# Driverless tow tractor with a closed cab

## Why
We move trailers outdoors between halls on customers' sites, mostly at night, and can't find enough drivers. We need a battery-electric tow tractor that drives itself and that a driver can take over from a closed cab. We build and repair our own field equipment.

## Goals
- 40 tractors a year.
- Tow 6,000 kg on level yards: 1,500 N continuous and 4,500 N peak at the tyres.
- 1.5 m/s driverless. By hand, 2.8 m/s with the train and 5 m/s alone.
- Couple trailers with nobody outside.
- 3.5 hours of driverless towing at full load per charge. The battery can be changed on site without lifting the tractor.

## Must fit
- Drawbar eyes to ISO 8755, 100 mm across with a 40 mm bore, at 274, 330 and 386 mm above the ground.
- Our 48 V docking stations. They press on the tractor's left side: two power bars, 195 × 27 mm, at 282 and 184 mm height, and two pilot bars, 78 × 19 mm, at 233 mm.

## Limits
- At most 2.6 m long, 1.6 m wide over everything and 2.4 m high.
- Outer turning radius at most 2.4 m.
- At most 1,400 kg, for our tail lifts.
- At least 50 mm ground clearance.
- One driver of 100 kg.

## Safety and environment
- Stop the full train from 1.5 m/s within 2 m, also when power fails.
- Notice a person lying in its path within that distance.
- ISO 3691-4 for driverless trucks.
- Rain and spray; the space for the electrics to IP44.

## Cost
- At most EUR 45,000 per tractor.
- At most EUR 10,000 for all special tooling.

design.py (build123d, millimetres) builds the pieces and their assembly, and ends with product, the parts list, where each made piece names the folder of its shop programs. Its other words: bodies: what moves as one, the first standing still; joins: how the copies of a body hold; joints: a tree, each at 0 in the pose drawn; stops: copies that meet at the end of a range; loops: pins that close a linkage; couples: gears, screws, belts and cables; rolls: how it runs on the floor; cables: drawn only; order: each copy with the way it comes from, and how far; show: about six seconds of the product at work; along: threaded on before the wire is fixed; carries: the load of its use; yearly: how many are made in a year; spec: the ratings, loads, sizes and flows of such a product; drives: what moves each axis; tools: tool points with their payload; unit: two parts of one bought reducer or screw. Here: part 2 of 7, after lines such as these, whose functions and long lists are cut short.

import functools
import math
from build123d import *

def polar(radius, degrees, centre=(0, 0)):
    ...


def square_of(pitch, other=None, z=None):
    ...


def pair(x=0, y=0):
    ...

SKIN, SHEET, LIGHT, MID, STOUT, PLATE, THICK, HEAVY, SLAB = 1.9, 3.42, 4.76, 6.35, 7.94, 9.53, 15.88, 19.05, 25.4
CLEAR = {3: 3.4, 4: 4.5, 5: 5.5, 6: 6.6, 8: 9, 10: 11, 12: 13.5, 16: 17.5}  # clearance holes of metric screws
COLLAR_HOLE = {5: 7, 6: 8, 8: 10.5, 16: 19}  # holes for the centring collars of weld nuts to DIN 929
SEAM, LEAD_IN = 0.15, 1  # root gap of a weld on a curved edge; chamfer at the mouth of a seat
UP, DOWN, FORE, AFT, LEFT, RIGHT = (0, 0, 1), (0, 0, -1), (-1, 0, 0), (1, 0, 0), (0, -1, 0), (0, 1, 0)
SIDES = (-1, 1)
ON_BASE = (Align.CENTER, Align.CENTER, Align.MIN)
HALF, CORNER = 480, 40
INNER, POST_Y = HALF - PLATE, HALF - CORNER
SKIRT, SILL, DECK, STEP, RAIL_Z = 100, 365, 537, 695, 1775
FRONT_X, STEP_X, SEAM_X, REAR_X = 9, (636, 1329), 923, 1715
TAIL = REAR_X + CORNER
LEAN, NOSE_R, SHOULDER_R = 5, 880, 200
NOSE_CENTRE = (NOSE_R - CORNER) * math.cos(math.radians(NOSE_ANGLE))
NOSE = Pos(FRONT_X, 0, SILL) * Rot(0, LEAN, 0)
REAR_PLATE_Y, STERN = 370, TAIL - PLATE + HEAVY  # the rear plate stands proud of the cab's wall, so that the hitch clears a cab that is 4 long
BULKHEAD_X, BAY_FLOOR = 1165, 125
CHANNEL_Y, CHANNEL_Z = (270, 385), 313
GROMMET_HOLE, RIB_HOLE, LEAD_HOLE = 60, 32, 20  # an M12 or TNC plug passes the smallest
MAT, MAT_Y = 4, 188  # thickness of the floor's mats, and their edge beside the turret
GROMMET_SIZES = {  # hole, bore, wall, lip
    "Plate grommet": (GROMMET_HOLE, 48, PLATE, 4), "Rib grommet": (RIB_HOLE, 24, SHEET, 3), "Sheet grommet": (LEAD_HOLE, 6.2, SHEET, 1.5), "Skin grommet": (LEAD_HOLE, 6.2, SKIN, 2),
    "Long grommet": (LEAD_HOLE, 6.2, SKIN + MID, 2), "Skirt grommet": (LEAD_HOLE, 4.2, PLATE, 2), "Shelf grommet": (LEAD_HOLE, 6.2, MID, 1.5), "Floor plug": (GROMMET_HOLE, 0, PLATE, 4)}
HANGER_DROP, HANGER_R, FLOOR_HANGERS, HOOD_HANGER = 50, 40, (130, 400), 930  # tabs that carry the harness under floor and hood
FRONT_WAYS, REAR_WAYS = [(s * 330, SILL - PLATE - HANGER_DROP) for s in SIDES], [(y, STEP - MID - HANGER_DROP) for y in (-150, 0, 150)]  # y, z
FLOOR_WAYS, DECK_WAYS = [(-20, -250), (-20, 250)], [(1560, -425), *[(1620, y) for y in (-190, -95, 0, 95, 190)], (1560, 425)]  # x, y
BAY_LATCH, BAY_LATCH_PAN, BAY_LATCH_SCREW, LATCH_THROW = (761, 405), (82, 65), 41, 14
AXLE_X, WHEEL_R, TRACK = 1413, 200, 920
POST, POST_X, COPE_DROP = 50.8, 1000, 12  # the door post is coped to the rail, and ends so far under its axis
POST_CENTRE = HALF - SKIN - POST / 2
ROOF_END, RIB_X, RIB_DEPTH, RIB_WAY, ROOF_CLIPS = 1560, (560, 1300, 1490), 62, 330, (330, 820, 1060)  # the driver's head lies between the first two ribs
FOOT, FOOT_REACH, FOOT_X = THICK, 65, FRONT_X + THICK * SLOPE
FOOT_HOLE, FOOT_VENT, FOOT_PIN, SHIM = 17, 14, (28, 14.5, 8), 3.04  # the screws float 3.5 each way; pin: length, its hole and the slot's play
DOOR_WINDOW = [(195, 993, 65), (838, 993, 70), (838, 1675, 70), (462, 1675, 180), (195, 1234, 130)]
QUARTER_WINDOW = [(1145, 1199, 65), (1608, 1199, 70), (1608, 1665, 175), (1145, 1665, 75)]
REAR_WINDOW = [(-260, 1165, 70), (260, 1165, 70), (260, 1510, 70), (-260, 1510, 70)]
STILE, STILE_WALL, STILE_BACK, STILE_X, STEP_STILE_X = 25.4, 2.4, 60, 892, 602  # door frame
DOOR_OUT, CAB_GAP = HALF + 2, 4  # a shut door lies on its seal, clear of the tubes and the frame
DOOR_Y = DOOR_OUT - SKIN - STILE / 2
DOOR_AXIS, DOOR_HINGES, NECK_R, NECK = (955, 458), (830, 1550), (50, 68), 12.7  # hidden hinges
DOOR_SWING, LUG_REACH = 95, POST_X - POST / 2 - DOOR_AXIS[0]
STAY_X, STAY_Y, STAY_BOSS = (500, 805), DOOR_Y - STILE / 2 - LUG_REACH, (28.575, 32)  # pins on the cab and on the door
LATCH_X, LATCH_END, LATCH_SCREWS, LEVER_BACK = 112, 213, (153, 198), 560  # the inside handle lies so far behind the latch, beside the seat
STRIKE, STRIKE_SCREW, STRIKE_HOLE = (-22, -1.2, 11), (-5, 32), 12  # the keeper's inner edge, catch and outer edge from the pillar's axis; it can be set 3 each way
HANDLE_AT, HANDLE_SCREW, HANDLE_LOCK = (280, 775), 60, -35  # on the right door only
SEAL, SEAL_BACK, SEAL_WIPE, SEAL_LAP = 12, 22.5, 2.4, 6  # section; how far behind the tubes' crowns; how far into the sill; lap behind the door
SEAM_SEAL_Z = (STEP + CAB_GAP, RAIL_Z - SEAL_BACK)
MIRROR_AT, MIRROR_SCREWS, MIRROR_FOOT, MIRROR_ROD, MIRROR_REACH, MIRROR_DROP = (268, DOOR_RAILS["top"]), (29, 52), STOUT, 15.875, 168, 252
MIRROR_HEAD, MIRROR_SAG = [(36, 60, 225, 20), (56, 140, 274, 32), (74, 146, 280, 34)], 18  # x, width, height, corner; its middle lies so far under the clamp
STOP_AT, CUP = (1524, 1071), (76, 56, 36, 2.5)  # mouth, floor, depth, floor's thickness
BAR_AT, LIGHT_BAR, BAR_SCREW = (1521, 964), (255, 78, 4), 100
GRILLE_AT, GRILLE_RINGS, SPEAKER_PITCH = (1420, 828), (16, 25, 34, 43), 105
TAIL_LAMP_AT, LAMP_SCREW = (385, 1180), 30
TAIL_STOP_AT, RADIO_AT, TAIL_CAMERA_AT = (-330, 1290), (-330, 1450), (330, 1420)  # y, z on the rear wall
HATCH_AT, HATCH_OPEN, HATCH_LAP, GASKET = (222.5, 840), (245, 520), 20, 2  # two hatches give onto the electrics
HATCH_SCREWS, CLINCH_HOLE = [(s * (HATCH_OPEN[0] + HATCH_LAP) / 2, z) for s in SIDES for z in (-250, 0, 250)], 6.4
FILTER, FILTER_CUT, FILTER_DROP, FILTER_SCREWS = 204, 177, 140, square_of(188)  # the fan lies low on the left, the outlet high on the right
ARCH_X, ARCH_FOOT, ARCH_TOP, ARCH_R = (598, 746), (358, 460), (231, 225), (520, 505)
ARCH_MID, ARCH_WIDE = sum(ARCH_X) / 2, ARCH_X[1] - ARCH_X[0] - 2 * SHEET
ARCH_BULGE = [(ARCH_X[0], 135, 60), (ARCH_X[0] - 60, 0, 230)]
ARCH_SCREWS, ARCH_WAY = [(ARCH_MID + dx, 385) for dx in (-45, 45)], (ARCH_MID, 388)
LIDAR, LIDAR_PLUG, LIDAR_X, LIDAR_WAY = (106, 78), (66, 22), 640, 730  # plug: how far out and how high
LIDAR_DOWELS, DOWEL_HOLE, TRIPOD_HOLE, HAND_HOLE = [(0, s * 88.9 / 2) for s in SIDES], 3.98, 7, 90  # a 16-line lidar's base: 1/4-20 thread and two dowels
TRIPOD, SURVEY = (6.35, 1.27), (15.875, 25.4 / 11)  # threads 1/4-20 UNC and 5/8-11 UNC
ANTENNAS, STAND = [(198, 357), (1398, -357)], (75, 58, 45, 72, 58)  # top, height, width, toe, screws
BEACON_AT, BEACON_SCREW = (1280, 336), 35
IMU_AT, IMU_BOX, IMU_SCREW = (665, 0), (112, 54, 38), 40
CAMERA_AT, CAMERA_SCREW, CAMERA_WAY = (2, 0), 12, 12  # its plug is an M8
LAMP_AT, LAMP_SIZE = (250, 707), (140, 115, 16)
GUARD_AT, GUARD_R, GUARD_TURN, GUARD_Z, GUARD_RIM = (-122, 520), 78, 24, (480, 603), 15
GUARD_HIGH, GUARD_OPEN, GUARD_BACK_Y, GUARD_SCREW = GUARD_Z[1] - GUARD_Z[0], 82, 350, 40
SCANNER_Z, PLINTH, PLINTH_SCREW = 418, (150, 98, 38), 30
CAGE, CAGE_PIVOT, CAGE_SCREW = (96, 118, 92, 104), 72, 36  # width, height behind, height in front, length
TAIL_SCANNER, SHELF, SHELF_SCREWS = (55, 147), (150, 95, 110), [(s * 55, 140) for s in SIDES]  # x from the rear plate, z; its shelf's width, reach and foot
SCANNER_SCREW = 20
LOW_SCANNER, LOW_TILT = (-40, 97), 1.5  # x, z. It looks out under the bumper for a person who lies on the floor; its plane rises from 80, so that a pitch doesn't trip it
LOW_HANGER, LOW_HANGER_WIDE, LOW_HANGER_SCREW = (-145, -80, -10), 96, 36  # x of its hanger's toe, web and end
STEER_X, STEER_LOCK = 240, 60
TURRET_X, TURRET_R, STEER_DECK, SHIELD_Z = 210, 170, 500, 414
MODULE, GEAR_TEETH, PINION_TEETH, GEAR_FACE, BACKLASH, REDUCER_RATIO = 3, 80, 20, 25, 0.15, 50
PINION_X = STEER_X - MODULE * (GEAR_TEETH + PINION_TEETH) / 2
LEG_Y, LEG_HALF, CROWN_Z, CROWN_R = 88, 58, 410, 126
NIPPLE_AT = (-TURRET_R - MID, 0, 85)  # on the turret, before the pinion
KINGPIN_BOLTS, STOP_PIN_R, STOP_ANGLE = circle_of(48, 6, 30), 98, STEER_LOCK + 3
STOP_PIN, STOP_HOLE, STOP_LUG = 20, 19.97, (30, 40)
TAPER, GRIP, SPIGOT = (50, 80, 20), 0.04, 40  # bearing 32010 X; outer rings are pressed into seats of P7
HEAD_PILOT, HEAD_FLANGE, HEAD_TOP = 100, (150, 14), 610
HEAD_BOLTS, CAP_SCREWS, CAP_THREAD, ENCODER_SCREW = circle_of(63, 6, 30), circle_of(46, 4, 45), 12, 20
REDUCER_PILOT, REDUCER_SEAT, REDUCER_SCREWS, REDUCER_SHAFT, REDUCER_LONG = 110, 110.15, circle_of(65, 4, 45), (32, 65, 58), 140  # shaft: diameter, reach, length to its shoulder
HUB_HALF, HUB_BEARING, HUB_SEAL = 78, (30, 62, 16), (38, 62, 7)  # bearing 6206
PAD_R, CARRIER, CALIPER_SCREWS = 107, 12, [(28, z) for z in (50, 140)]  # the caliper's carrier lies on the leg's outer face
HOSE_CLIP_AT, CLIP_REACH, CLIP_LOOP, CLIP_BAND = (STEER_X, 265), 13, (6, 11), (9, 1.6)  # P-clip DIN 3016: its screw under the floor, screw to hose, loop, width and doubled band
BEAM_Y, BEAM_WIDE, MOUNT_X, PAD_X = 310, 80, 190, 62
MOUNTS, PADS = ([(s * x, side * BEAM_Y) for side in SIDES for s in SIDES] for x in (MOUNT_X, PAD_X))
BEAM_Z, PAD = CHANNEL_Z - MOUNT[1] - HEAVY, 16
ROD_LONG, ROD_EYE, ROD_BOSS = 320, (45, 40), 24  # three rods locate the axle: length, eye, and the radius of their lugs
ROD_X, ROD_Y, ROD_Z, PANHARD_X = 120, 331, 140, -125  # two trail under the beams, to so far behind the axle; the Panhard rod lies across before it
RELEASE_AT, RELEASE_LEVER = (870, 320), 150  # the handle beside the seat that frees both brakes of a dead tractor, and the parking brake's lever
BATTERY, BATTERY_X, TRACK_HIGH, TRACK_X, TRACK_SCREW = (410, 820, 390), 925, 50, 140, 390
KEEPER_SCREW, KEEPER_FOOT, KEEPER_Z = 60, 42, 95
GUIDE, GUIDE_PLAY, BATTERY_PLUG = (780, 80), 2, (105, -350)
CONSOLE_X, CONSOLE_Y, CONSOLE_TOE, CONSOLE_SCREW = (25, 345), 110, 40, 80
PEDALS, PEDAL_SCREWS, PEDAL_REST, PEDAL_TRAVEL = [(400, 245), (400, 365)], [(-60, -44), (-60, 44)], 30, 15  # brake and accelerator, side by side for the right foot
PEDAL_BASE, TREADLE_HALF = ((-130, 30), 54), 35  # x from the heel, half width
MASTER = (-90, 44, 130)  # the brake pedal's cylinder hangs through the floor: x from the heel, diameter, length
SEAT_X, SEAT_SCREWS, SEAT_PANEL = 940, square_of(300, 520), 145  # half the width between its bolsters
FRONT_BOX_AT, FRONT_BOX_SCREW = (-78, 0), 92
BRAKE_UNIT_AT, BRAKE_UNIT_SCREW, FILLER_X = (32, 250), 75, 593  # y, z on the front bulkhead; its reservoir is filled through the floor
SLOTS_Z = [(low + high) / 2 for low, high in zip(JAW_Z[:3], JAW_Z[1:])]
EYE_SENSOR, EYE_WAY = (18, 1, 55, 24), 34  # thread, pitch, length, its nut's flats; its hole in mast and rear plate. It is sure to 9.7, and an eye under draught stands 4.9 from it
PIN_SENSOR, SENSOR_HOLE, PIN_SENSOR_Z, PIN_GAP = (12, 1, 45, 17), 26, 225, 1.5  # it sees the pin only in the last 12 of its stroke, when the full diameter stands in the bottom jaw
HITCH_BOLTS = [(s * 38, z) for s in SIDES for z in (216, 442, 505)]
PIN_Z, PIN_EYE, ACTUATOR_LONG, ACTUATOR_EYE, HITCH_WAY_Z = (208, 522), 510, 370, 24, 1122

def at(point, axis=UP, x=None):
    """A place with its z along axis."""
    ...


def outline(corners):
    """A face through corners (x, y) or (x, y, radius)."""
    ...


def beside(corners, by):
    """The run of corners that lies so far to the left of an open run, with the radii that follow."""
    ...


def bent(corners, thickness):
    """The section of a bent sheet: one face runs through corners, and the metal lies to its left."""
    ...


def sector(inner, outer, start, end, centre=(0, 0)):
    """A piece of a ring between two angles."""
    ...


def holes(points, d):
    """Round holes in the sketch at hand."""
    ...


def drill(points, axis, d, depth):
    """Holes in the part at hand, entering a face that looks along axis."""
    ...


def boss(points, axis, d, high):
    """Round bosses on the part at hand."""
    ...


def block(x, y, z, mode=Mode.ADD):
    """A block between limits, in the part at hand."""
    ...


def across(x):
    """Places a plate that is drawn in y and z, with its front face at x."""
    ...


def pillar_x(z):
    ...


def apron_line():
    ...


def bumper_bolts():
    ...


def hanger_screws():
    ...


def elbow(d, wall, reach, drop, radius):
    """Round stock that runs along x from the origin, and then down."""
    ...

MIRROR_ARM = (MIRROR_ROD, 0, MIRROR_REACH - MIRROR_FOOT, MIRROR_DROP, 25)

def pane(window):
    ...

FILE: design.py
def make_quarter_glass():
    return pane(QUARTER_WINDOW)


def make_rear_glass():
    return pane(REAR_WINDOW)


TAIL_CAMERA_TURN = math.degrees(math.atan2(TAIL_CAMERA_AT[1] - SLOTS_Z[1], TAIL_CAMERA_AT[0]))  # it looks down at the hitch


def make_rear_wall():
    with BuildPart() as wall:
        with BuildSketch():
            add(outline([(-POST_Y - 2, DECK + 0.5), (POST_Y + 2, DECK + 0.5), (POST_Y + 2, ROOF_END), (-POST_Y - 2, ROOF_END)]))
            add(outline(REAR_WINDOW), mode=Mode.SUBTRACT)
            with Locations(*[(s * TAIL_LAMP_AT[0], TAIL_LAMP_AT[1]) for s in SIDES], RADIO_AT):
                holes(pair(y=LAMP_SCREW), CLEAR[5])
                holes([(0, 0)], LEAD_HOLE)
            with Locations(Location(TAIL_CAMERA_AT, TAIL_CAMERA_TURN)):
                holes(pair(y=CAMERA_SCREW), CLEAR[5])
                holes([(0, 0)], CAMERA_WAY)
            holes([TAIL_STOP_AT], PANEL_HOLE)
            holes([(0, HITCH_WAY_Z)], LEAD_HOLE)  # lead of the hitch actuator
            with Locations(*[(s * HATCH_AT[0], HATCH_AT[1]) for s in SIDES]):
                RectangleRounded(*HATCH_OPEN, 20, mode=Mode.SUBTRACT)
                holes(HATCH_SCREWS, CLINCH_HOLE)
        extrude(amount=SKIN)
    return wall.part


def hatch_outline():
    return RectangleRounded(HATCH_OPEN[0] + 2 * HATCH_LAP, HATCH_OPEN[1] + 2 * HATCH_LAP, HATCH_LAP, mode=Mode.PRIVATE)


def make_hatch():
    with BuildPart() as hatch:
        with BuildSketch():
            add(hatch_outline())
            holes(HATCH_SCREWS, CLEAR[5])
            with Locations((0, -FILTER_DROP)):
                RectangleRounded(FILTER_CUT, FILTER_CUT, 8, mode=Mode.SUBTRACT)
                holes(FILTER_SCREWS, CLINCH_HOLE)
        extrude(amount=SKIN)
    return hatch.part


def make_hatch_gasket():
    with BuildPart() as gasket:
        with BuildSketch():
            add(hatch_outline())
            RectangleRounded(*HATCH_OPEN, 20, mode=Mode.SUBTRACT)
            holes(HATCH_SCREWS, CLEAR[6])
        extrude(amount=GASKET)
    return gasket.part


def filter_unit(deep):
    """A louvred grille with its filter mat; z points out of the wall."""
    with BuildPart() as unit:
        with BuildSketch():
            RectangleRounded(FILTER, FILTER, 6)
            holes(FILTER_SCREWS, CLEAR[5])
        extrude(amount=5)
        with BuildSketch():
            RectangleRounded(FILTER_CUT - 1, FILTER_CUT - 1, 8)
        extrude(amount=-deep)
        with BuildSketch(Plane.XY.offset(5)):
            with GridLocations(0, 13, 1, 12):
                Rectangle(FILTER_CUT - 17, 8)
        extrude(amount=-9, mode=Mode.SUBTRACT)
        drill([(0, 0, -deep)], DOWN, FILTER_CUT - 11, deep - 4)
    return unit.part


def make_filter_fan():
    return filter_unit(90)


def make_outlet_filter():
    return filter_unit(24)


def make_quarter_panel():
    front = SEAM_X + 1.5
    with BuildPart() as panel:
        with BuildSketch():
            add(outline([(front, STEP + 0.5), (STEP_X[1] + 0.5, STEP + 0.5), (STEP_X[1] + 0.5, DECK + 0.5), (REAR_X, DECK + 0.5), (REAR_X, RAIL_Z, SHOULDER_R), (front, RAIL_Z)]))
            add(outline(QUARTER_WINDOW), mode=Mode.SUBTRACT)
            holes([STOP_AT], CUP[0])
            with Locations(BAR_AT):
                holes([(s * BAR_SCREW, 0) for s in SIDES], CLEAR[5])
                holes([(0, 0)], LEAD_HOLE)
            with Locations(GRILLE_AT):
                holes(square_of(SPEAKER_PITCH), CLEAR[4])
                for ring in GRILLE_RINGS:
                    with PolarLocations(ring, 6, start_angle=90):
                        SlotOverall(2 * ring * math.tan(math.radians(30)) - 7, 4, rotation=90, mode=Mode.SUBTRACT)
        extrude(amount=SKIN)
    return panel.part


def door_skin(handle):
    low, knee, back = SILL + CAB_GAP, STEP + CAB_GAP, SEAM_X - 1.5
    with BuildPart() as skin:
        with BuildSketch():
            add(outline([(pillar_x(low), low, 2), (STEP_X[0] - CAB_GAP, low, 2), (STEP_X[0] - CAB_GAP, knee, 12), (back, knee, 2), (back, RAIL_Z, 2), (pillar_x(RAIL_Z), RAIL_Z, 2)]))
            add(outline(DOOR_WINDOW), mode=Mode.SUBTRACT)
            holes([(MIRROR_AT[0] + x, MIRROR_AT[1]) for x in MIRROR_SCREWS], CLEAR[6])
            if handle:
                with Locations(HANDLE_AT):
                    holes([(s * HANDLE_SCREW, 0) for s in SIDES], CLEAR[5])
                    holes([(HANDLE_LOCK, 0)], 14)
        extrude(amount=SKIN)
    return skin.part


def make_left_door_skin():
    return door_skin(False)


def make_right_door_skin():
    return door_skin(True)


def make_door_handle():  # z points out of the door
    with BuildPart() as handle:
        with BuildSketch(Plane.XZ):
            add(outline([(-74, 0), (74, 0), (74, 44, 24), (-74, 44, 10)]))
            add(outline([(HANDLE_LOCK + 16, -1), (50, -1), (50, 32, 10), (HANDLE_LOCK + 16, 32, 6)]), mode=Mode.SUBTRACT)
        extrude(amount=13, both=True)
        boss([(HANDLE_LOCK - 8, 0, 44)], UP, 20, 6)  # button with the lock
        drill([(s * HANDLE_SCREW, 0, 0) for s in SIDES], DOWN, 5, 10)
    return handle.part


def make_door_seal():  # it presses on pillar and rail and wipes the sill; its hollow is left out
    top, low, knee, back = RAIL_Z - SEAL_BACK, SILL - SEAL_WIPE, STEP - SEAL_WIPE, SEAM_X - 2.5 - SEAL_LAP
    step = STEP_X[0] + SEAL_WIPE
    with BuildPart() as seal:
        with BuildSketch():
            add(bent([(back, top), (pillar_x(top) + SEAL_BACK, top), (pillar_x(low) + SEAL_BACK, low), (step, low), (step, knee), (back, knee)], SEAL))
        extrude(amount=SEAL)
    return seal.part


def make_seam_seal():  # behind the door's rear edge, about the seam; y points out of the cab
    with BuildPart() as seal:
        with BuildSketch():
            lip = DOOR_OUT - HALF + 1
            Polygon((12, 0), (-0.5, 0), (-3.5, lip), (-1.5 - SEAL_LAP, lip), (-1.5 - SEAL_LAP, -4), (12, -4), align=None)
        extrude(amount=SEAM_SEAL_Z[1] - SEAM_SEAL_Z[0])
    return seal.part


def make_hinge_arm():  # swan neck, drawn about its pin for the left door
    root = DOOR_AXIS[1] - DOOR_Y + STILE / 2
    with BuildPart() as arm:
        with BuildSketch():
            add(sector(*NECK_R, 90, 180))
            with Locations((0, (NECK_R[1] - 11) / 2)):
                SlotCenterToCenter(NECK_R[1] - 11, 22, rotation=90)
            with Locations((-NECK_R[1], root)):
                Rectangle(2 * (NECK_R[1] - NECK_R[0]) + 10, 2 * root, align=(Align.CENTER, Align.MAX), mode=Mode.SUBTRACT)
            holes([(0, 0)], 12)
        extrude(amount=NECK)
    return arm.part


def make_hinge_lug():
    with BuildPart() as lug:
        with BuildSketch():
            add(outline([(-14, -14, 12), (LUG_REACH, -14), (LUG_REACH, 14), (-14, 14, 12)]))
            holes([(0, 0)], 8)
        extrude(amount=THICK)
    return lug.part


def make_hinge_bush():
    with BuildPart() as bush:
        with BuildSketch(Plane.XZ):
            Polygon((5.04, 0), (9, 0), (9, 1), (6, 1), (6, 15), (5.04, 15), align=None)
        revolve(axis=Axis.Z)
    return bush.part


def make_hinge_pin():
    with BuildPart() as pin:
        with BuildSketch(Plane.XZ):
            Polygon((0, -13), (4, -13), (4, 0), (5, 0), (5, 16), (8, 16), (8, 23), (0, 23), align=None)
        revolve(axis=Axis.Z)
        with BuildSketch(Plane.XY.offset(23)):
            RegularPolygon(2.5, 6, major_radius=False)
        extrude(amount=-4, mode=Mode.SUBTRACT)
    return pin.part


STAY_SHUT, STAY_THREAD = STAY_X[1] - STAY_X[0], 15
STAY_PIN = Vector(STAY_X[1] - DOOR_AXIS[0], STAY_Y - DOOR_AXIS[1]).rotate(Axis.Z, -DOOR_SWING) + Vector(*DOOR_AXIS)  # on the open door
STAY_STROKE, STAY_GLAND = (STAY_PIN - Vector(STAY_X[0], STAY_Y)).length - STAY_SHUT, STAY_SHUT - 37


def make_stay_boss():
    with BuildPart() as stay_boss:
        Cylinder(STAY_BOSS[0] / 2, STAY_BOSS[1], align=ON_BASE)
        drill([(0, 0, 0)], DOWN, 8, STAY_THREAD)
    return stay_boss.part


def stay_eye(x, toward):
    boss([(x, 0, -7.8)], UP, 20, 15.6)
    boss([(x, 0, 0)], toward, 10, 19)
    drill([(x, 0, 7.8)], UP, 10.1, 15.6)


def make_stay_tube():  # about its eye
    with BuildPart() as stay:
        stay_eye(0, AFT)
        boss([(18, 0, 0)], AFT, 18, STAY_GLAND - 6)
        drill([(STAY_GLAND, 0, 0)], AFT, 15, STAY_GLAND - 30)
        drill([(STAY_GLAND + 12, 0, 0)], AFT, 10.1, 12)
    return stay.part


def make_stay_rod():  # its collar meets the tube's gland, which stops the door
    collar = STAY_GLAND - STAY_STROKE
    with BuildPart() as rod:
        stay_eye(STAY_SHUT, FORE)
        boss([(collar, 0, 0)], AFT, 10, STAY_SHUT - collar - 18)
        boss([(collar, 0, 0)], FORE, 14.9, 12)
    return rod.part


def make_latch_pad():
    with BuildPart() as pad:
        with BuildSketch():
            add(outline([(LATCH_X, -12, 3), (LATCH_END, -12, 3), (LATCH_END, 12, 3), (LATCH_X, 12, 3)]))
            holes([(x, 0) for x in LATCH_SCREWS], 5)
        extrude(amount=MID)
    return pad.part


def make_door_latch():  # z points into the cab
    with BuildPart() as latch:
        block((LATCH_X, LATCH_END), (-12, 12), (0, 5))
        block((LATCH_X, LATCH_X + 33), (-18, 18), (0, 29))
        block((LATCH_X, LATCH_X + 14 + LATCH_THROW), (-10.2, 10.2), (10.3, 24.7), Mode.SUBTRACT)
        drill([(x, 0, 5) for x in LATCH_SCREWS], UP, CLEAR[5], 5)
    return latch.part


def make_door_latch_bolt():  # its bevel is on the side towards the cab
    with BuildPart() as bolt:
        with BuildSketch(Plane.XZ):
            Polygon((LATCH_X + 14, 10.5), (LATCH_X - 14, 10.5), (LATCH_X - 14, 12.5), (LATCH_X - 2, 24.5), (LATCH_X + 14, 24.5), align=None)
        extrude(amount=10, both=True)
    return bolt.part


def make_inside_handle():  # z points into the cab
    with BuildPart() as handle:
        block((LATCH_X, LATCH_END), (-12, 12), (0, 5))
        block((LATCH_X, LATCH_X + 28), (-14, 14), (0, 36))
        with BuildSketch(Plane.XY.offset(30)):
            with Locations((LATCH_X - 26, 0)):
                SlotOverall(100, 20)
        extrude(amount=8)
        drill([(x, 0, 5) for x in LATCH_SCREWS], UP, CLEAR[5], 5)
    return handle.part


def strike_screws():
    return [(STRIKE_SCREW[0], s * STRIKE_SCREW[1]) for s in SIDES]


def make_keeper_pad():  # x points out of the cab, y along the pillar
    (inner, _, outer), half = STRIKE, STRIKE_SCREW[1] + 14
    with BuildPart() as pad:
        with BuildSketch():
            add(outline([(inner, -half, 3), (outer, -half, 3), (outer, half, 3), (inner, half, 3)]))
            holes(strike_screws(), 6)
        extrude(amount=PLATE)
    return pad.part


def make_keeper():  # the bolt drops into its notch; it is set to the hung door and then screwed tight
    (inner, catch, outer), half = STRIKE, STRIKE_SCREW[1] + 14
    with BuildPart() as keeper:
        with BuildSketch():
            add(outline([(inner, -half, 3), (outer, -half, 3), (outer, half, 3), (inner, half, 3), (inner, 18, 2), (catch, 18, 2), (catch, -18, 2), (inner, -18, 2)]))
            holes(strike_screws(), STRIKE_HOLE)
        extrude(amount=THICK)
    return keeper.part


def make_mirror_foot():
    with BuildPart() as foot:
        with BuildSketch():
            with Locations((MIRROR_SCREWS[1] / 2, 0)):
                SlotCenterToCenter(MIRROR_SCREWS[1], 30)
            holes([(x, 0) for x in MIRROR_SCREWS], CLEAR[6])
        extrude(amount=MIRROR_FOOT)
    return foot.part


def make_mirror_arm():
    return elbow(*MIRROR_ARM)


def make_mirror():
    """Head and clamp, about the arm (z); the glass looks along x."""
    with BuildPart() as mirror_head:
        for x, wide, high, radius in MIRROR_HEAD:
            with BuildSketch(Plane.YZ.offset(x)):
                with Locations((0, -MIRROR_SAG)):
                    RectangleRounded(wide, high, radius)
        loft(ruled=True)
        with BuildSketch(Plane.YZ.offset(x)):
            with Locations((0, -MIRROR_SAG)):
                RectangleRounded(wide - 12, high - 12, radius - 6)
        extrude(amount=-3, mode=Mode.SUBTRACT)
        drill([(0, y, z - MIRROR_SAG) for y, z in square_of(100, 236)], FORE, 12, 62)  # wells of the shell's screws
        for s in SIDES:
            block((40, 53), (-8, 8), (s * 115 - MIRROR_SAG, s * 140 - MIRROR_SAG), Mode.SUBTRACT)  # notches of the shell's catches
        boss([(-20, 0, 0)], AFT, 46, 22)
        boss([(0, 0, 0)], AFT, 38, 38)
        boss([(29, 0, 0)], AFT, 58, 9)
        drill([(-20, y, 0) for y, _ in pair(15)], FORE, 8, 3)  # wells of the clamp's screws
        drill([(0, 0, 40)], UP, MIRROR_ROD, 80)
        block((-20, 0), (-1, 1), (-25, 25), Mode.SUBTRACT)  # slit of the clamp
    return mirror_head.part


PANEL_HOLE = 22.3  # for push buttons to IEC 60947-5-1
CUP_OUTSIDE = [(CUP[0] / 2 + 2.5, 0), (CUP[0] / 2 + 2.5, -3), (CUP[1] / 2 + 3, -CUP[2] - CUP[3])]
CUP_INSIDE = [(CUP[0] / 2, 0), (CUP[1] / 2, -CUP[2]), (PANEL_HOLE / 2, -CUP[2]), (PANEL_HOLE / 2, -CUP[2] - CUP[3])]


def make_stop_cup():
    with BuildPart() as cup:
        with BuildSketch(Plane.XZ):
            Polygon(*CUP_OUTSIDE, *CUP_INSIDE[::-1], align=None)
        revolve(axis=Axis.Z)
    return cup.part


def make_stop_button():
    with BuildPart() as button:
        with BuildSketch(Plane.XZ):
            add(outline([(0, -12), (11, -12), (11, 0), (14.7, 0), (14.7, 10), (9, 11), (9, 18), (20, 18, 1.5), (20, 36, 9), (0, 36)]))
        revolve(axis=Axis.Z)
    return button.part


def make_contact_block():
    with BuildPart() as contacts:
        boss([(0, 0, 0)], DOWN, 29, 12)
        block((-15, 15), (-19, 19), (-42, -12))
        drill([(0, 0, 0)], UP, 22, 11)
    return contacts.part


def lamp(shape, high, reach, lens=0):
    """A sealed lamp that is screwed from behind."""
    with BuildPart() as body:
        with BuildSketch():
            RectangleRounded(*shape)
        extrude(amount=high)
        fillet(body.edges().group_by(Axis.Z)[-1], min(3, high / 3))
        if lens:
            with BuildSketch(Plane.XY.offset(high)):
                RectangleRounded(shape[0] - lens, shape[1] - lens, 14)
            extrude(amount=-3, mode=Mode.SUBTRACT)
        drill([(0, s * reach, 0) for s in SIDES], DOWN, 5, 10)
    return body.part


def make_headlamp():
    return lamp((*LAMP_SIZE[:2], 20), LAMP_SIZE[2], LAMP_SCREW, 26)


def make_headlamp_lens():
    with BuildPart() as lens:
        with BuildSketch(Plane.XY.offset(LAMP_SIZE[2] - 3)):
            RectangleRounded(LAMP_SIZE[0] - 26.2, LAMP_SIZE[1] - 26.2, 14)
        extrude(amount=3.5)
    return lens.part


def make_tail_lamp():
    return lamp((70, 84, 20), 48, LAMP_SCREW)


def make_radio_antenna():
    with BuildPart() as antenna:
        with BuildSketch(Plane.XZ):
            add(outline([(0, 0), (48, 0), (44, 45, 20), (0, 45)]))
        revolve(axis=Axis.Z)
        drill([(*p, 0) for p in pair(y=LAMP_SCREW)], DOWN, 5, 10)
    return antenna.part


def make_light_bar():
    with BuildPart() as bar:
        with BuildSketch():
            SlotOverall(*LIGHT_BAR[:2])
        extrude(amount=LIGHT_BAR[2] + 3.5)
        chamfer(bar.edges().group_by(Axis.Z)[-1], 1.5)
        drill([(s * BAR_SCREW, 0, 0) for s in SIDES], DOWN, 5, 6.8)
    return bar.part


def make_speaker():
    with BuildPart() as speaker:
        with BuildSketch(Plane.XZ):
            Polygon((0, 20), (15, 20), (50, 0), (55, 0), (55, 6), (32, 26), (32, 42), (0, 42), align=None)
        revolve(axis=Axis.Z)
        with BuildSketch():
            RectangleRounded(120, 120, 8)
            holes([(0, 0)], 104)
            holes(square_of(SPEAKER_PITCH), 4)
        extrude(amount=6)
    return speaker.part


# ================================================================ sensor arch, drawn on the roof
ARCH_HIGH = ARCH_TOP[1] - SHEET
SOFFIT_CENTRE = (0, -math.sqrt(ARCH_R[0] ** 2 - ARCH_FOOT[0] ** 2))


def arch_flank():
    return RadiusArc((ARCH_FOOT[1], 0), (ARCH_TOP[0], ARCH_HIGH), -ARCH_R[1], mode=Mode.PRIVATE)


def arch_outline():
    with BuildSketch() as cheek:
        with BuildLine():
            flank = RadiusArc((ARCH_FOOT[1], 0), (ARCH_TOP[0], ARCH_HIGH), -ARCH_R[1])
            Line(flank @ 1, (0, ARCH_HIGH))
            Line((0, 0), flank @ 0)
            mirror(about=Plane.YZ)
        make_face()
        holes([SOFFIT_CENTRE], 2 * ARCH_R[0])
    return cheek.sketch


def arch_front_line():
    (x, y, radius), nose = ARCH_BULGE
    return [(x, HALF), (x, y, radius), nose, (x, -y, radius), (x, -HALF)]


def make_arch_front():
    with BuildPart() as cheek:
        with BuildSketch():
            add(bent(arch_front_line(), SHEET))
        extrude(amount=ARCH_HIGH)
        extrude(across(0) * arch_outline(), amount=ARCH_X[1], mode=Mode.INTERSECT)
    return cheek.part


def make_arch_back():
    with BuildPart() as cheek:
        extrude(arch_outline(), amount=SHEET)
    return cheek.part


def make_arch_flank():
    flank = arch_flank()
    centre = flank.arc_center
    start, end = (math.degrees(math.atan2(p.Y - centre.Y, p.X - centre.X)) for p in (flank @ 0, flank @ 1))
    with BuildPart() as strip:
        with BuildSketch():
            add(sector(ARCH_R[1] - SHEET, ARCH_R[1], start + 0.3, end - 0.01, (centre.X, centre.Y)))
        extrude(amount=ARCH_WIDE / 2, both=True)
    return strip.part


def make_arch_soffit():
    half = math.degrees(math.asin(ARCH_FOOT[0] / ARCH_R[0])) - 0.05
    with BuildPart() as strip:
        with BuildSketch():
            add(sector(ARCH_R[0], ARCH_R[0] + SHEET, 90 - half, 90 + half, SOFFIT_CENTRE))
        extrude(amount=ARCH_WIDE / 2, both=True)
        drill([(0, ARCH_HIGH, 0)], RIGHT, HAND_HOLE, ARCH_HIGH)  # a hand reaches the lidar's screw and lead
    return strip.part


def make_arch_top():
    with BuildPart() as top:
        with BuildSketch():
            add(outline([(ARCH_X[1], ARCH_TOP[0]), (ARCH_X[0], ARCH_TOP[0]), *arch_front_line()[1:-1], (ARCH_X[0], -ARCH_TOP[0]), (ARCH_X[1], -ARCH_TOP[0])]))
            holes([(LIDAR_X, 0)], TRIPOD_HOLE)
            holes([(LIDAR_WAY, 0)], LEAD_HOLE)
        extrude(amount=SHEET)
    return top.part


def make_arch_foot():
    with BuildPart() as foot:
        with BuildSketch():
            add(outline([(-ARCH_WIDE / 2, 370), (ARCH_WIDE / 2, 370), (ARCH_WIDE / 2, 440), (-ARCH_WIDE / 2, 440)]))
            holes([(x - ARCH_MID, y) for x, y in ARCH_SCREWS], 6)
            holes([(0, ARCH_WAY[1])], LEAD_HOLE)
        extrude(amount=MID)
    return foot.part


def make_lidar_pad():
    with BuildPart() as pad:
        with BuildSketch():
            Circle(66)
            holes([(0, 0)], TRIPOD_HOLE)
            holes(LIDAR_DOWELS, DOWEL_HOLE)
        extrude(amount=SHEET)
    return pad.part


def make_lidar():
    r, high = LIDAR[0] / 2, LIDAR[1]
    with BuildPart() as lidar:
        with BuildSketch(Plane.XZ):
            add(outline([(0, 0), (r, 0), (r, 20), (r - 1, 21), (r - 1, high - 17), (r, high - 16), (r, high, 4), (0, high)]))
        revolve(axis=Axis.Z)
        boss([(LIDAR_PLUG[0], 0, LIDAR_PLUG[1])], FORE, 13, 18)
        boss([(r + 6, 0, LIDAR_PLUG[1])], FORE, 19, 10)  # nut of its gland
        drill([(0, 0, 0)], DOWN, TRIPOD[0], 7.5)
        drill([(*p, 0) for p in LIDAR_DOWELS], DOWN, 4.05, 5.5)
    return lidar.part


def make_antenna_stand():
    top, high, wide, toe, screw = STAND
    inside, outside = 4, 4 + SHEET
    with BuildPart() as stand:
        with BuildSketch(Plane.XZ):
            add(bent([(-toe, 0), (SHEET - top / 2, 0, outside), (SHEET - top / 2, high - SHEET, inside), (top / 2 - SHEET, high - SHEET, inside), (top / 2 - SHEET, 0, outside), (toe, 0)], SHEET))
        extrude(amount=wide / 2, both=True)
        with BuildSketch():
            RectangleRounded(2 * toe, wide, 8)
            holes([(s * screw, 0) for s in SIDES], CLEAR[6])
            holes([(0, 0)], CLEAR[16])
        extrude(amount=high, mode=Mode.INTERSECT)
    return stand.part


def make_antenna():
    with BuildPart() as antenna:
        with BuildSketch(Plane.XZ):
            with BuildLine():
                Polyline((77, 38), (77, 33), (40, 16), (36, 16), (34, 10), (24, 0), (SURVEY[0] / 2, 0), (SURVEY[0] / 2, 18), (0, 18), (0, 62))
                ThreePointArc((0, 62), (42, 55.5), (77, 38))
            make_face()
        revolve(axis=Axis.Z)
    return antenna.part


def make_beacon_base():
    with BuildPart() as base:
        with BuildSketch(Plane.XZ):
            Polygon((0, 0), (62, 0), (62, 4), (50, 5), (50, 36), (44, 36), (44, 44), (0, 44), align=None)
        revolve(axis=Axis.Z)
        with BuildSketch(Plane.XY.offset(4)):
            with PolarLocations(50, 16):
                Rectangle(5, 6)  # grip ribs
        extrude(amount=28)
        drill([(*p, 0) for p in pair(y=BEACON_SCREW)], DOWN, 5, 10)
    return base.part


def make_beacon_dome():  # it screws onto the base's spigot
    with BuildPart() as dome:
        with BuildSketch(Plane.XZ):
            add(outline([(44, 36), (48, 36), (46, 92, 5), (37, 92), (36, 90.5), (0, 90.5), (0, 88), (43, 88, 3), (44, 44)]))
        revolve(axis=Axis.Z)
    return dome.part


def make_inertial_unit():
    with BuildPart() as unit:
        Box(*IMU_BOX, align=ON_BASE)
        fillet(unit.edges().filter_by(Axis.Z), 4)
        chamfer(unit.edges().group_by(Axis.Z)[-1], 1.5)
        Box(IMU_BOX[0] + 6, IMU_BOX[1] + 4, 2, align=ON_BASE)
        drill([(s * IMU_SCREW, 0, 0) for s in SIDES], DOWN, 5, 10)
    return unit.part


def make_camera():
    """Swivel camera on its foot; it looks along -x and a little up."""
    with BuildPart() as camera:
        with BuildSketch(Plane.XZ):
            add(outline([(-20, 0), (18, 0), (18, 52, 12), (-6, 52, 8), (-8, 26), (-20, 12)]))
        extrude(amount=19, both=True)
        head = Plane((6, 0, 48), z_dir=(-1, 0, 0.35))
        with BuildSketch(Plane(head.origin, x_dir=head.x_dir, z_dir=head.y_dir * -1)):
            add(outline([(0, -20), (20, -20, 14), (27, 30), (29, 30), (29, 62, 2), (24, 62), (24, 59), (8, 59), (8, 61), (0, 61)]))
        revolve(axis=Axis(head.origin, head.z_dir))
        boss([(6, -22, 40)], RIGHT, 20, 44)  # pivot
        for side in SIDES:
            drill([(6, side * 22, 40)], (0, side, 0), 8, 2)
        drill([(0, s * CAMERA_SCREW, 0) for s in SIDES], DOWN, 5, 10)
    return camera.part


# ================================================================ corner guards: x points out along the guard, the left one is drawn
def guard_place(side):
    return at((GUARD_AT[0], side * GUARD_AT[1], GUARD_Z[0]), UP, (*polar(1, side * (90 + GUARD_TURN)), 0))


def guard_root(y, z):
    """The x at which a line along the guard comes within 1 mm of the nose."""
    to_nose, outside, inside = NOSE.inverse() * guard_place(-1), 0, -330
    for _ in range(30):
        x = (outside + inside) / 2
        point = (to_nose * Pos(x, y, z)).position
        outside, inside = (x, inside) if math.hypot(point.X - NOSE_CENTRE, point.Y) > NOSE_R + 1 else (outside, x)
    return round(x, 1)


def guard_plate(z, screw):
    with BuildPart() as plate:
        with BuildSketch():
            with BuildLine():
                root = ThreePointArc(*[(guard_root(y, z), y) for y in (GUARD_R, 0, -GUARD_R)])
                Line(root @ 1, (0, -GUARD_R))
                ThreePointArc((0, -GUARD_R), (GUARD_R, 0), (0, GUARD_R))
                Line((0, GUARD_R), root @ 0)
            make_face()
            if screw:
                holes([(0, 0)], TRIPOD_HOLE)
                holes(LIDAR_DOWELS, DOWEL_HOLE)
        extrude(amount=SHEET)
    return plate.part


def make_guard_floor():
    return guard_plate(0, True)


def make_guard_hood():
    return guard_plate(GUARD_HIGH - SHEET, False)

def make_left_guard_wall():
    low, high = SHEET, GUARD_HIGH - SHEET
    with BuildPart() as wall:
        with BuildSketch(Plane.XY.offset(low)):
            add(bent([(-330, -GUARD_R), (GUARD_R, -GUARD_R, GUARD_R), (GUARD_R, GUARD_R, GUARD_R), (-330, GUARD_R)], SKIN))
        extrude(amount=high - low)
        for side in SIDES:
            y = GUARD_R if side > 0 else SKIN - GUARD_R
            with BuildSketch(Plane.XZ):
                Polygon((-340, low), (guard_root(y, low), low), (guard_root(y, high), high), (-340, high), align=None)
            extrude(amount=-side * GUARD_R, mode=Mode.SUBTRACT)
        block((-GUARD_OPEN, GUARD_R), (-GUARD_R, GUARD_R), (GUARD_RIM, GUARD_HIGH - GUARD_RIM), Mode.SUBTRACT)
    return wall.part


def make_right_guard_wall():
    with BuildPart() as wall:
        add(mirror(make_left_guard_wall(), Plane.XZ, mode=Mode.PRIVATE))
    return wall.part


def make_guard_back():
    with BuildPart() as back:
        with BuildSketch():
            with Locations((0, -SEAM)):
                Rectangle(44, GUARD_HIGH - 2 * SHEET - 1.4)
            holes([(0, s * GUARD_SCREW) for s in SIDES], 6)
            holes([(0, 0)], LEAD_HOLE)
        extrude(amount=MID)
    return back.part


# ================================================================ nose scanner: z points out of the nose, y up
CAGE_PLACE = Pos(0, 0, CAGE_PIVOT) * Rot(LEAN, 0, 0)  # levels the scan plane
SCANNER, SCANNER_SEAT = (62, 76, 64), 52  # width, height, depth; its middle ahead of the pivot


def make_scanner_plinth():
    wide, high, deep = PLINTH
    with BuildPart() as plinth:
        block((-wide / 2, wide / 2), (-high / 2, high / 2), (-6, deep))
        fillet(plinth.edges().filter_by(Axis.Z), 4)
        block((4 - wide / 2, wide / 2 - 4), (4 - high / 2, high / 2 - 4), (-6, deep - 5), Mode.SUBTRACT)
        boss([(0, s * PLINTH_SCREW, -6) for s in SIDES], UP, 20, deep + 2)
        drill([(0, high, -NOSE_R)], RIGHT, 2 * NOSE_R + 0.1, 2 * high)
        drill([(0, s * PLINTH_SCREW, deep) for s in SIDES], UP, CLEAR[6] + 0.4, 50)
        drill([(0, 0, deep)], UP, LEAD_HOLE + 6, 10)
    return plinth.part


def cage_screws():
    return [(CAGE_PLACE * Pos(0, s * CAGE_SCREW, 0)).position for s in SIDES]


def make_scanner_fork():
    half, back = CAGE[0] / 2 + SHEET, PLINTH[2]
    with BuildPart() as fork:
        with BuildSketch(Plane.XZ):
            add(bent([(-half, CAGE_PIVOT + 14), (-half, back, 4 + SHEET), (half, back, 4 + SHEET), (half, CAGE_PIVOT + 14)], SHEET))
        extrude(amount=50, both=True)
        drill([(0, s * PLINTH_SCREW, back + SHEET) for s in SIDES], UP, CLEAR[6], SHEET)
        drill([(0, 0, back + SHEET)], UP, LEAD_HOLE, SHEET)
        pivot, aim = cage_screws()
        with BuildSketch(Plane.YZ):
            with Locations((pivot.Y, pivot.Z)):
                Circle(CLEAR[4] / 2)
            with Locations((aim.Y, aim.Z)):
                SlotCenterToCenter(10, CLEAR[4] + 0.3, rotation=90 + LEAN)  # for aiming
        extrude(amount=half, both=True, mode=Mode.SUBTRACT)
    return fork.part


def make_scanner_cage():
    wide, rear, front, long = CAGE
    with BuildPart() as cage:
        with BuildSketch(Plane.YZ):
            Polygon((-rear / 2, -8), (rear / 2, -8), (front / 2, long - 8), (-front / 2, long - 8), align=None)
        extrude(amount=wide / 2, both=True)
        block((10 - wide / 2, wide / 2 - 10), (-SCANNER[1] / 2 - 2, SCANNER[1] / 2), (-8, long - 12), Mode.SUBTRACT)
        with BuildSketch(Plane.YZ):
            add(outline([(-29, 14, 5), (2, 14, 5), (2, long), (-29, long)]))
            add(outline([(18, 16, 4), (35, 16, 4), (32, 82, 4), (18, 82, 4)]))
        extrude(amount=wide, both=True, mode=Mode.SUBTRACT)
        block((-22, 22), (16, 34), (long - 14, long), Mode.SUBTRACT)
        for side in SIDES:
            drill([(side * wide / 2, s * CAGE_SCREW, 0) for s in SIDES], (side, 0, 0), 3.4, 12)
        tops = [(s * SCANNER_SCREW, rear / 2, SCANNER_SEAT) for s in SIDES]
        drill([(x, rear / 2, SCANNER_SEAT + z) for x, z in square_of(56, 54)], RIGHT, 4, 30)  # vents
        drill(tops, RIGHT, CLEAR[4], 30)
        drill(tops, RIGHT, 9, (rear - SCANNER[1]) / 2 - 6)
    return cage.part


def make_scanner():
    wide, high, deep = SCANNER
    with BuildPart() as scanner:
        block((-wide / 2, wide / 2), (4, high / 2), (-deep / 2, deep / 2))
        fillet(scanner.edges().filter_by(Axis.Y), 8)
        boss([(0, -high / 2, 0)], RIGHT, 56, high / 2 + 4)
        drill([(s * SCANNER_SCREW, high / 2, 0) for s in SIDES], RIGHT, 4, 8)
    return scanner.part


def make_scanner_shelf():  # about the rear plate's face; the rear scanner hangs under it, below the drawbar
    (x, z), (wide, reach, foot) = TAIL_SCANNER, SHELF
    top = z + SCANNER[1] / 2 + MID
    with BuildPart() as shelf:
        with BuildSketch(Plane.XZ):
            add(bent([(reach, top), (0, top, 2.5 * MID), (0, foot)], MID))
        extrude(amount=wide / 2, both=True)
        drill([(x, y, top) for y, _ in pair(SCANNER_SCREW)], UP, CLEAR[4], MID)
        drill([(MID, *p) for p in SHELF_SCREWS], AFT, CLEAR[8], MID)
        drill([(MID, 0, z)], AFT, LEAD_HOLE, MID)
    return shelf.part


LOW_SCAN = Pos(LOW_SCANNER[0], 0, LOW_SCANNER[1]) * Rot(0, LOW_TILT, 0) * at((0, 0, 0), FORE, LEFT)


def low_scanner_screws(high):
    return [LOW_SCAN * at((s * SCANNER_SCREW, SCANNER[1] / 2 + high, 0), RIGHT) for s in SIDES]


def make_scanner_hanger():  # from under the bumper's rim up over the low scanner
    (toe, web, end), sole, seat = LOW_HANGER, SKIRT - SHEET, low_scanner_screws(0)[0].position
    top = [(x, seat.Z + (seat.X - x) * math.tan(math.radians(LOW_TILT))) for x in (web, end)]
    with BuildPart() as hanger:
        with BuildSketch(Plane.XZ):
            add(bent([(toe, sole), (web, sole, 4 + SHEET), (*top[0], 4), top[1]], SHEET))
        extrude(amount=LOW_HANGER_WIDE / 2, both=True)
        drill([(*p, SKIRT) for p in hanger_screws()], UP, CLEAR[6], SHEET)
        drill([(*bumper_bolts()[1], SKIRT)], UP, 26, SHEET)  # round the head of the bumper's middle bolt
        with Locations(*low_scanner_screws(0)):
            Cylinder(CLEAR[4] / 2, 4 * SHEET, mode=Mode.SUBTRACT)
    return hanger.part


# ================================================================ inside of the frame
def make_front_bulkhead():
    with BuildPart() as wall:
        with BuildSketch():
            add(outline([(-INNER, BAY_FLOOR - 10), (INNER, BAY_FLOOR - 10), (INNER, STEP), (-INNER, STEP)]))
            holes(FRONT_WAYS, GROMMET_HOLE)
            holes([(BRAKE_UNIT_AT[0] + s * BRAKE_UNIT_SCREW, BRAKE_UNIT_AT[1]) for s in SIDES], 8)
        extrude(amount=PLATE)
    return wall.part


def make_rear_bulkhead():
    with BuildPart() as wall:
        with BuildSketch():
            add(outline([(-INNER, BAY_FLOOR - 10), (INNER, BAY_FLOOR - 10), (INNER, STEP - MID), (-INNER, STEP - MID)]))
            holes(REAR_WAYS, GROMMET_HOLE)
        extrude(amount=PLATE)
    return wall.part


def keeper_feet():
    return [(BATTERY_X + s * KEEPER_SCREW, side * (BATTERY[1] / 2 + KEEPER_FOOT)) for side in SIDES for s in SIDES]


def track_screws():
    return [(BATTERY_X + side * TRACK_X, s * TRACK_SCREW) for side in SIDES for s in SIDES]


def make_bay_floor():
    with BuildPart() as floor:
        with BuildSketch():
            add(outline([(STEP_X[0] + PLATE, -INNER), (BULKHEAD_X, -INNER), (BULKHEAD_X, INNER), (STEP_X[0] + PLATE, INNER)]))
            holes(keeper_feet() + track_screws(), 8)
            holes([(BATTERY_X, s * 200) for s in SIDES], 20)  # drains
        extrude(amount=STOUT)
    return floor.part


def make_axle_channel():  # the right one is drawn
    (toe, web), high = CHANNEL_Y, DECK - PLATE
    with BuildPart() as channel:
        with BuildSketch(Plane.YZ.offset(BULKHEAD_X + PLATE)):
            add(bent([(toe, CHANNEL_Z), (web, CHANNEL_Z, 2.5 * PLATE), (web, high, 2.5 * PLATE), (toe, high)], PLATE))
        extrude(amount=STERN - HEAVY - BULKHEAD_X - PLATE)
        drill([(AXLE_X + x, y, high) for x, y in MOUNTS if y > 0], UP, CLEAR[12], high)
    return channel.part


def make_axle_beam():  # about the axle. It spreads the drive torque to the mounts; the right one takes the Panhard rod
    with BuildPart() as beam:
        with BuildSketch():
            RectangleRounded(2 * MOUNT_X + BEAM_WIDE, BEAM_WIDE, 20)
            holes(pair(PAD_X), 12)
            holes(pair(MOUNT_X), CLEAR[12])
            holes([(PANHARD_X, 0)], 16)
        extrude(amount=HEAVY)
    return beam.part


def rod_lug(corners):
    """A plate about the screw of a rod's eye."""
    with BuildPart() as lug:
        with BuildSketch():
            add(outline(corners))
            holes([(0, 0)], 16)
        extrude(amount=HEAVY)
    return lug.part


def make_beam_lug():  # under a beam, behind the axle
    top, r = BEAM_Z - ROD_Z, ROD_BOSS
    return rod_lug([(-r, -r, r - 1), (r, -r, r - 1), (r + 26, top), (-r - 8, top)])


def make_bulkhead_lug():  # on the rear bulkhead, for a trailing rod
    root, r = BULKHEAD_X + PLATE - (AXLE_X + ROD_X - ROD_LONG), ROD_BOSS
    return rod_lug([(root, -r), (r, -r, r - 1), (r, r, r - 1), (root, 70)])


def make_panhard_lug():  # on the rear bulkhead, lying flat
    root, r = BULKHEAD_X + PLATE - (AXLE_X + PANHARD_X), ROD_BOSS
    return rod_lug([(root, -80), (r, -r, r - 1), (r, r, r - 1), (root, 80)])


def make_axle_rod():  # about one eye; each eye's sleeve is bonded in rubber, and they are drawn as one
    eye, wide = ROD_EYE
    with BuildPart() as rod:
        boss([(0, 0, 0)], AFT, 25, ROD_LONG)
        boss([(x, 0, 3 - wide / 2) for x in (0, ROD_LONG)], UP, eye, wide - 6)
        boss([(x, 0, -wide / 2) for x in (0, ROD_LONG)], UP, 28, wide)
        drill([(x, 0, wide / 2) for x in (0, ROD_LONG)], UP, 16.2, wide)
    return rod.part


def make_cable_hanger():  # about its grommet
    with BuildPart() as hanger:
        with BuildSketch():
            add(outline([(-HANGER_R, -HANGER_R, HANGER_R - 1), (HANGER_R, -HANGER_R, HANGER_R - 1), (HANGER_R, HANGER_DROP), (-HANGER_R, HANGER_DROP)]))
            holes([(0, 0)], GROMMET_HOLE)
        extrude(amount=PLATE)
    return hanger.part


def make_battery_guide():
    with BuildPart() as guide:
        with BuildSketch():
            add(outline([(-GUIDE[0] / 2, 0), (GUIDE[0] / 2, 0), (GUIDE[0] / 2, GUIDE[1], 20), (-GUIDE[0] / 2, GUIDE[1], 20)]))
        extrude(amount=MID)
    return guide.part


def make_rear_plate():
    with BuildPart() as plate:
        with BuildSketch():
            add(outline([(-REAR_PLATE_Y, SKIRT), (REAR_PLATE_Y, SKIRT), (REAR_PLATE_Y, DECK), (-REAR_PLATE_Y, DECK)]))
            holes(HITCH_BOLTS, 12)
            holes(SHELF_SCREWS, 8)
            holes([(0, z) for z in SLOTS_Z], EYE_WAY)
            holes([(0, PIN_SENSOR_Z), (0, TAIL_SCANNER[1])], SENSOR_HOLE)
        extrude(amount=HEAVY)
    return plate.part


def make_rear_deck():
    half = [(STEP_X[1] - MID, -INNER), (TAIL - PLATE - SEAM, -INNER, CORNER - PLATE + 1)]
    with BuildPart() as deck:
        with BuildSketch():
            add(outline(half + [(c[0], -c[1], *c[2:]) for c in half[::-1]]))
            holes(DECK_WAYS, GROMMET_HOLE)
            holes([(REAR_X - FOOT_REACH, s * POST_Y) for s in SIDES], FOOT_HOLE)
            with Locations((REAR_X, -POST_Y)):
                SlotCenterToCenter(FOOT_PIN[2], FOOT_PIN[1], mode=Mode.SUBTRACT)  # the cab's rear pin
        extrude(amount=PLATE)
    return deck.part


def make_hood():
    with BuildPart() as hood:
        with BuildSketch(Plane.XZ):
            add(bent([(STEP_X[1], DECK), (STEP_X[1], STEP, 2.5 * MID), (STEP_X[0] + PLATE, STEP)], MID))
        extrude(amount=INNER, both=True)
        drill([(SEAT_X + x, y, STEP) for x, y in SEAT_SCREWS], UP, COLLAR_HOLE[8], MID)
        drill([(POST_X, s * (POST_CENTRE - FOOT_REACH), STEP) for s in SIDES], UP, FOOT_HOLE, MID)
        drill([(*RELEASE_AT, STEP)], UP, COLLAR_HOLE[16], MID)
    return hood.part


def make_floor():
    with BuildPart() as floor:
        with BuildSketch():
            add(outline([(STEP_X[0], INNER - SEAM), *beside(apron_line(), PLATE + SEAM)[1:-1], (STEP_X[0], SEAM - INNER)]))
            holes([(TURRET_X, 0)], 2 * TURRET_R + MID)  # to the middle of the turret's wall, clear of the tyre
            holes([*FLOOR_WAYS, (FILLER_X, 0)], GROMMET_HOLE)
            holes([(FOOT_X, s * (POST_Y - FOOT_REACH)) for s in SIDES], FOOT_HOLE)
            holes([(FOOT_X, -POST_Y)], FOOT_PIN[1])  # the cab's front pin
            holes([(PEDALS[0][0] + MASTER[0], PEDALS[0][1])], MASTER[1] + 4)
            holes([(x + dx, y + dy) for x, y in PEDALS for dx, dy in PEDAL_SCREWS], 6)
            holes([(FRONT_BOX_AT[0], s * FRONT_BOX_SCREW) for s in SIDES], 5)
            holes([HOSE_CLIP_AT], 4)
        extrude(amount=PLATE)
    return floor.part


def turret_blank():  # its seam is welded
    with BuildPart() as ring:
        with BuildSketch():
            add(sector(TURRET_R, TURRET_R + MID, 0.2, 359.8))
        extrude(amount=STEER_DECK - THICK - SILL)
    return ring.part


def make_turret():
    with BuildPart() as ring:
        add(turret_blank())
        drill([NIPPLE_AT], FORE, 6, MID + 1)
    return ring.part


def make_grease_nipple():  # it feeds the pinion's teeth
    with BuildPart() as nipple:
        with BuildSketch():
            RegularPolygon(3.5, 6, major_radius=False)
        extrude(amount=3)
        add(revolved([(0, -5.5), (3, -5.5), (3, 0), (2.4, 3), (2.4, 5), (3.25, 7.5), (2, 10), (0, 10)]))
        drill([(0, 0, 10)], UP, 2, 16)
    return nipple.part


def console_screws():
    return [(x, s * CONSOLE_SCREW) for x in (CONSOLE_X[0] - CONSOLE_TOE + 14, CONSOLE_X[1] + CONSOLE_TOE - 14) for s in SIDES]


def steering_deck_blank():
    with BuildPart() as deck:
        with BuildSketch():
            add(outline([(-25, -186, 80), (402, -186, 150), (402, 186, 150), (-25, 186, 80)]))
            holes(console_screws(), 8)
            with Locations((STEER_X, 0)):
                holes([(0, 0)], HEAD_PILOT)
                holes(HEAD_BOLTS, 10)
            with Locations((PINION_X, 0)):
                holes([(0, 0)], REDUCER_SEAT)
                holes(REDUCER_SCREWS, 8)
        extrude(amount=THICK)
    return deck.part


def make_steering_deck():
    with BuildPart() as deck:
        add(steering_deck_blank())
        chamfer(deck.faces().sort_by(Axis.Z)[-1].edges().filter_by(lambda e: e.is_closed and e.radius > 30), LEAD_IN)
    return deck.part


def make_steering_stop():
    with BuildPart() as stop:
        with BuildSketch():
            RectangleRounded(*STOP_LUG, 3)
        extrude(amount=HEAVY)
    return stop.part


def make_grommet(name):  # the small ones' slit and the large ones' membrane, which seals and grips each cable, are left out
    hole, bore, wall, lip = GROMMET_SIZES[name]
    r, rim, high = hole / 2, hole / 2 + lip, 0.75 * lip
    with BuildPart() as grommet:
        with BuildSketch(Plane.XZ):
            Polygon((bore / 2, -high), (rim, -high), (rim, 0), (r, 0), (r, wall), (rim, wall), (rim, wall + high), (bore / 2, wall + high), align=None)
        revolve(axis=Axis.Z)
    return grommet.part


def make_gear_shield():
    with BuildPart() as shield:
        with BuildSketch():
            Circle(TURRET_R - SEAM)
            holes([(STEER_X - TURRET_X, 0)], 2 * CROWN_R + 5)
        extrude(amount=SHEET)
    return shield.part


def make_crown_wiper():  # it wipes the fork's crown, and keeps the grease in and the dirt out
    with BuildPart() as wiper:
        with BuildSketch():
            Circle(CROWN_R + 12)
            holes([(0, 0)], 2 * CROWN_R - 0.6)
        extrude(amount=MAT)
    return wiper.part


def mat(*inner):
    """Half of the floor's covering, drawn on the right; inner are the corners of its edge beside the turret."""
    back, side = STEP_X[0] - 4, INNER - 6
    with BuildPart() as rubber:
        with BuildSketch():
            add(outline([(70, MAT_Y, 10), *inner, (410, 1, 4), (FILLER_X - 38, 1, 4), (FILLER_X - 38, 38, 20), (back, 38, 4), (back, side, 10), (70, side, 10)]))
        extrude(amount=MAT)
    return rubber.part


def make_floor_mat():
    return mat((380, MAT_Y, 60))


def make_pedal_mat():
    (x, y), ((toe, heel), half) = PEDALS[1], PEDAL_BASE
    front, back, side = x + toe - 3, x + heel + 3, y + half + 3
    return mat((front, MAT_Y, 4), (front, side, 4), (back, side, 4), (back, MAT_Y, 4), (380, MAT_Y, 10))


# ================================================================ steering
def revolved(profile):
    """A turned body from its half section: (radius, z), or (radius, z, fillet)."""
    with BuildPart() as part:
        with BuildSketch(Plane.XZ):
            add(outline(profile)) if any(len(corner) > 2 for corner in profile) else Polygon(*profile, align=None)
        revolve(axis=Axis.Z)
    return part.part


def ring(bore, outside, high, edge=0.5):
    r, big = bore / 2, outside / 2
    return revolved([(r, edge), (r + edge, 0), (big - edge, 0), (big, edge), (big, high - edge), (big - edge, high), (r + edge, high), (r, high - edge)])


def involute_gear(teeth):
    """20 degree teeth, the first one on x."""
    pitch = MODULE * teeth / 2
    base, root, tip = pitch * math.cos(math.radians(20)), pitch - 1.25 * MODULE, pitch + MODULE
    roll = lambda r: math.degrees(math.tan(a := math.acos(min(base / r, 1))) - a)
    half = lambda r: 90 / teeth - math.degrees(BACKLASH / 2 / pitch) + roll(pitch) - roll(r)
    radii, edges = (max(root, base), pitch - 0.2 * MODULE, tip), []
    for k in range(teeth):
        mid = 360 * k / teeth
        rising, falling = ([polar(r, mid + s * half(r)) for r in radii[::-s]] for s in SIDES)
        edges += [Edge.make_three_point_arc(*rising), Edge.make_line(rising[-1], falling[0]), Edge.make_three_point_arc(*falling)]
        gap = [polar(r, a) for r, a in ((radii[0], mid + half(radii[0])), (root, mid + half(radii[0])), (root, mid + 360 / teeth - half(radii[0])), (radii[0], mid + 360 / teeth - half(radii[0])))]
        edges += [Edge.make_line(a, b) for a, b in zip(gap, gap[1:]) if math.dist(a, b) > 1e-6]
    return Face(Wire(edges))


def make_fork_crown():
    with BuildPart() as crown:
        with BuildSketch():
            Circle(CROWN_R)  # it closes the turret under the gear
            holes([(0, 0)], SPIGOT + 0.4)
            holes(KINGPIN_BOLTS, 10)
        extrude(amount=HEAVY)
    return crown.part


def make_fork_leg():  # about the axle
    with BuildPart() as leg:
        with BuildSketch():
            add(outline([(-36, -38, 30), (36, -38, 30), (LEG_HALF, CROWN_Z - WHEEL_R), (-LEG_HALF, CROWN_Z - WHEEL_R)]))
            holes([(0, 0)], HUB_BEARING[0] + 0.4)
            holes(CALIPER_SCREWS, 10)
        extrude(amount=THICK)
    return leg.part
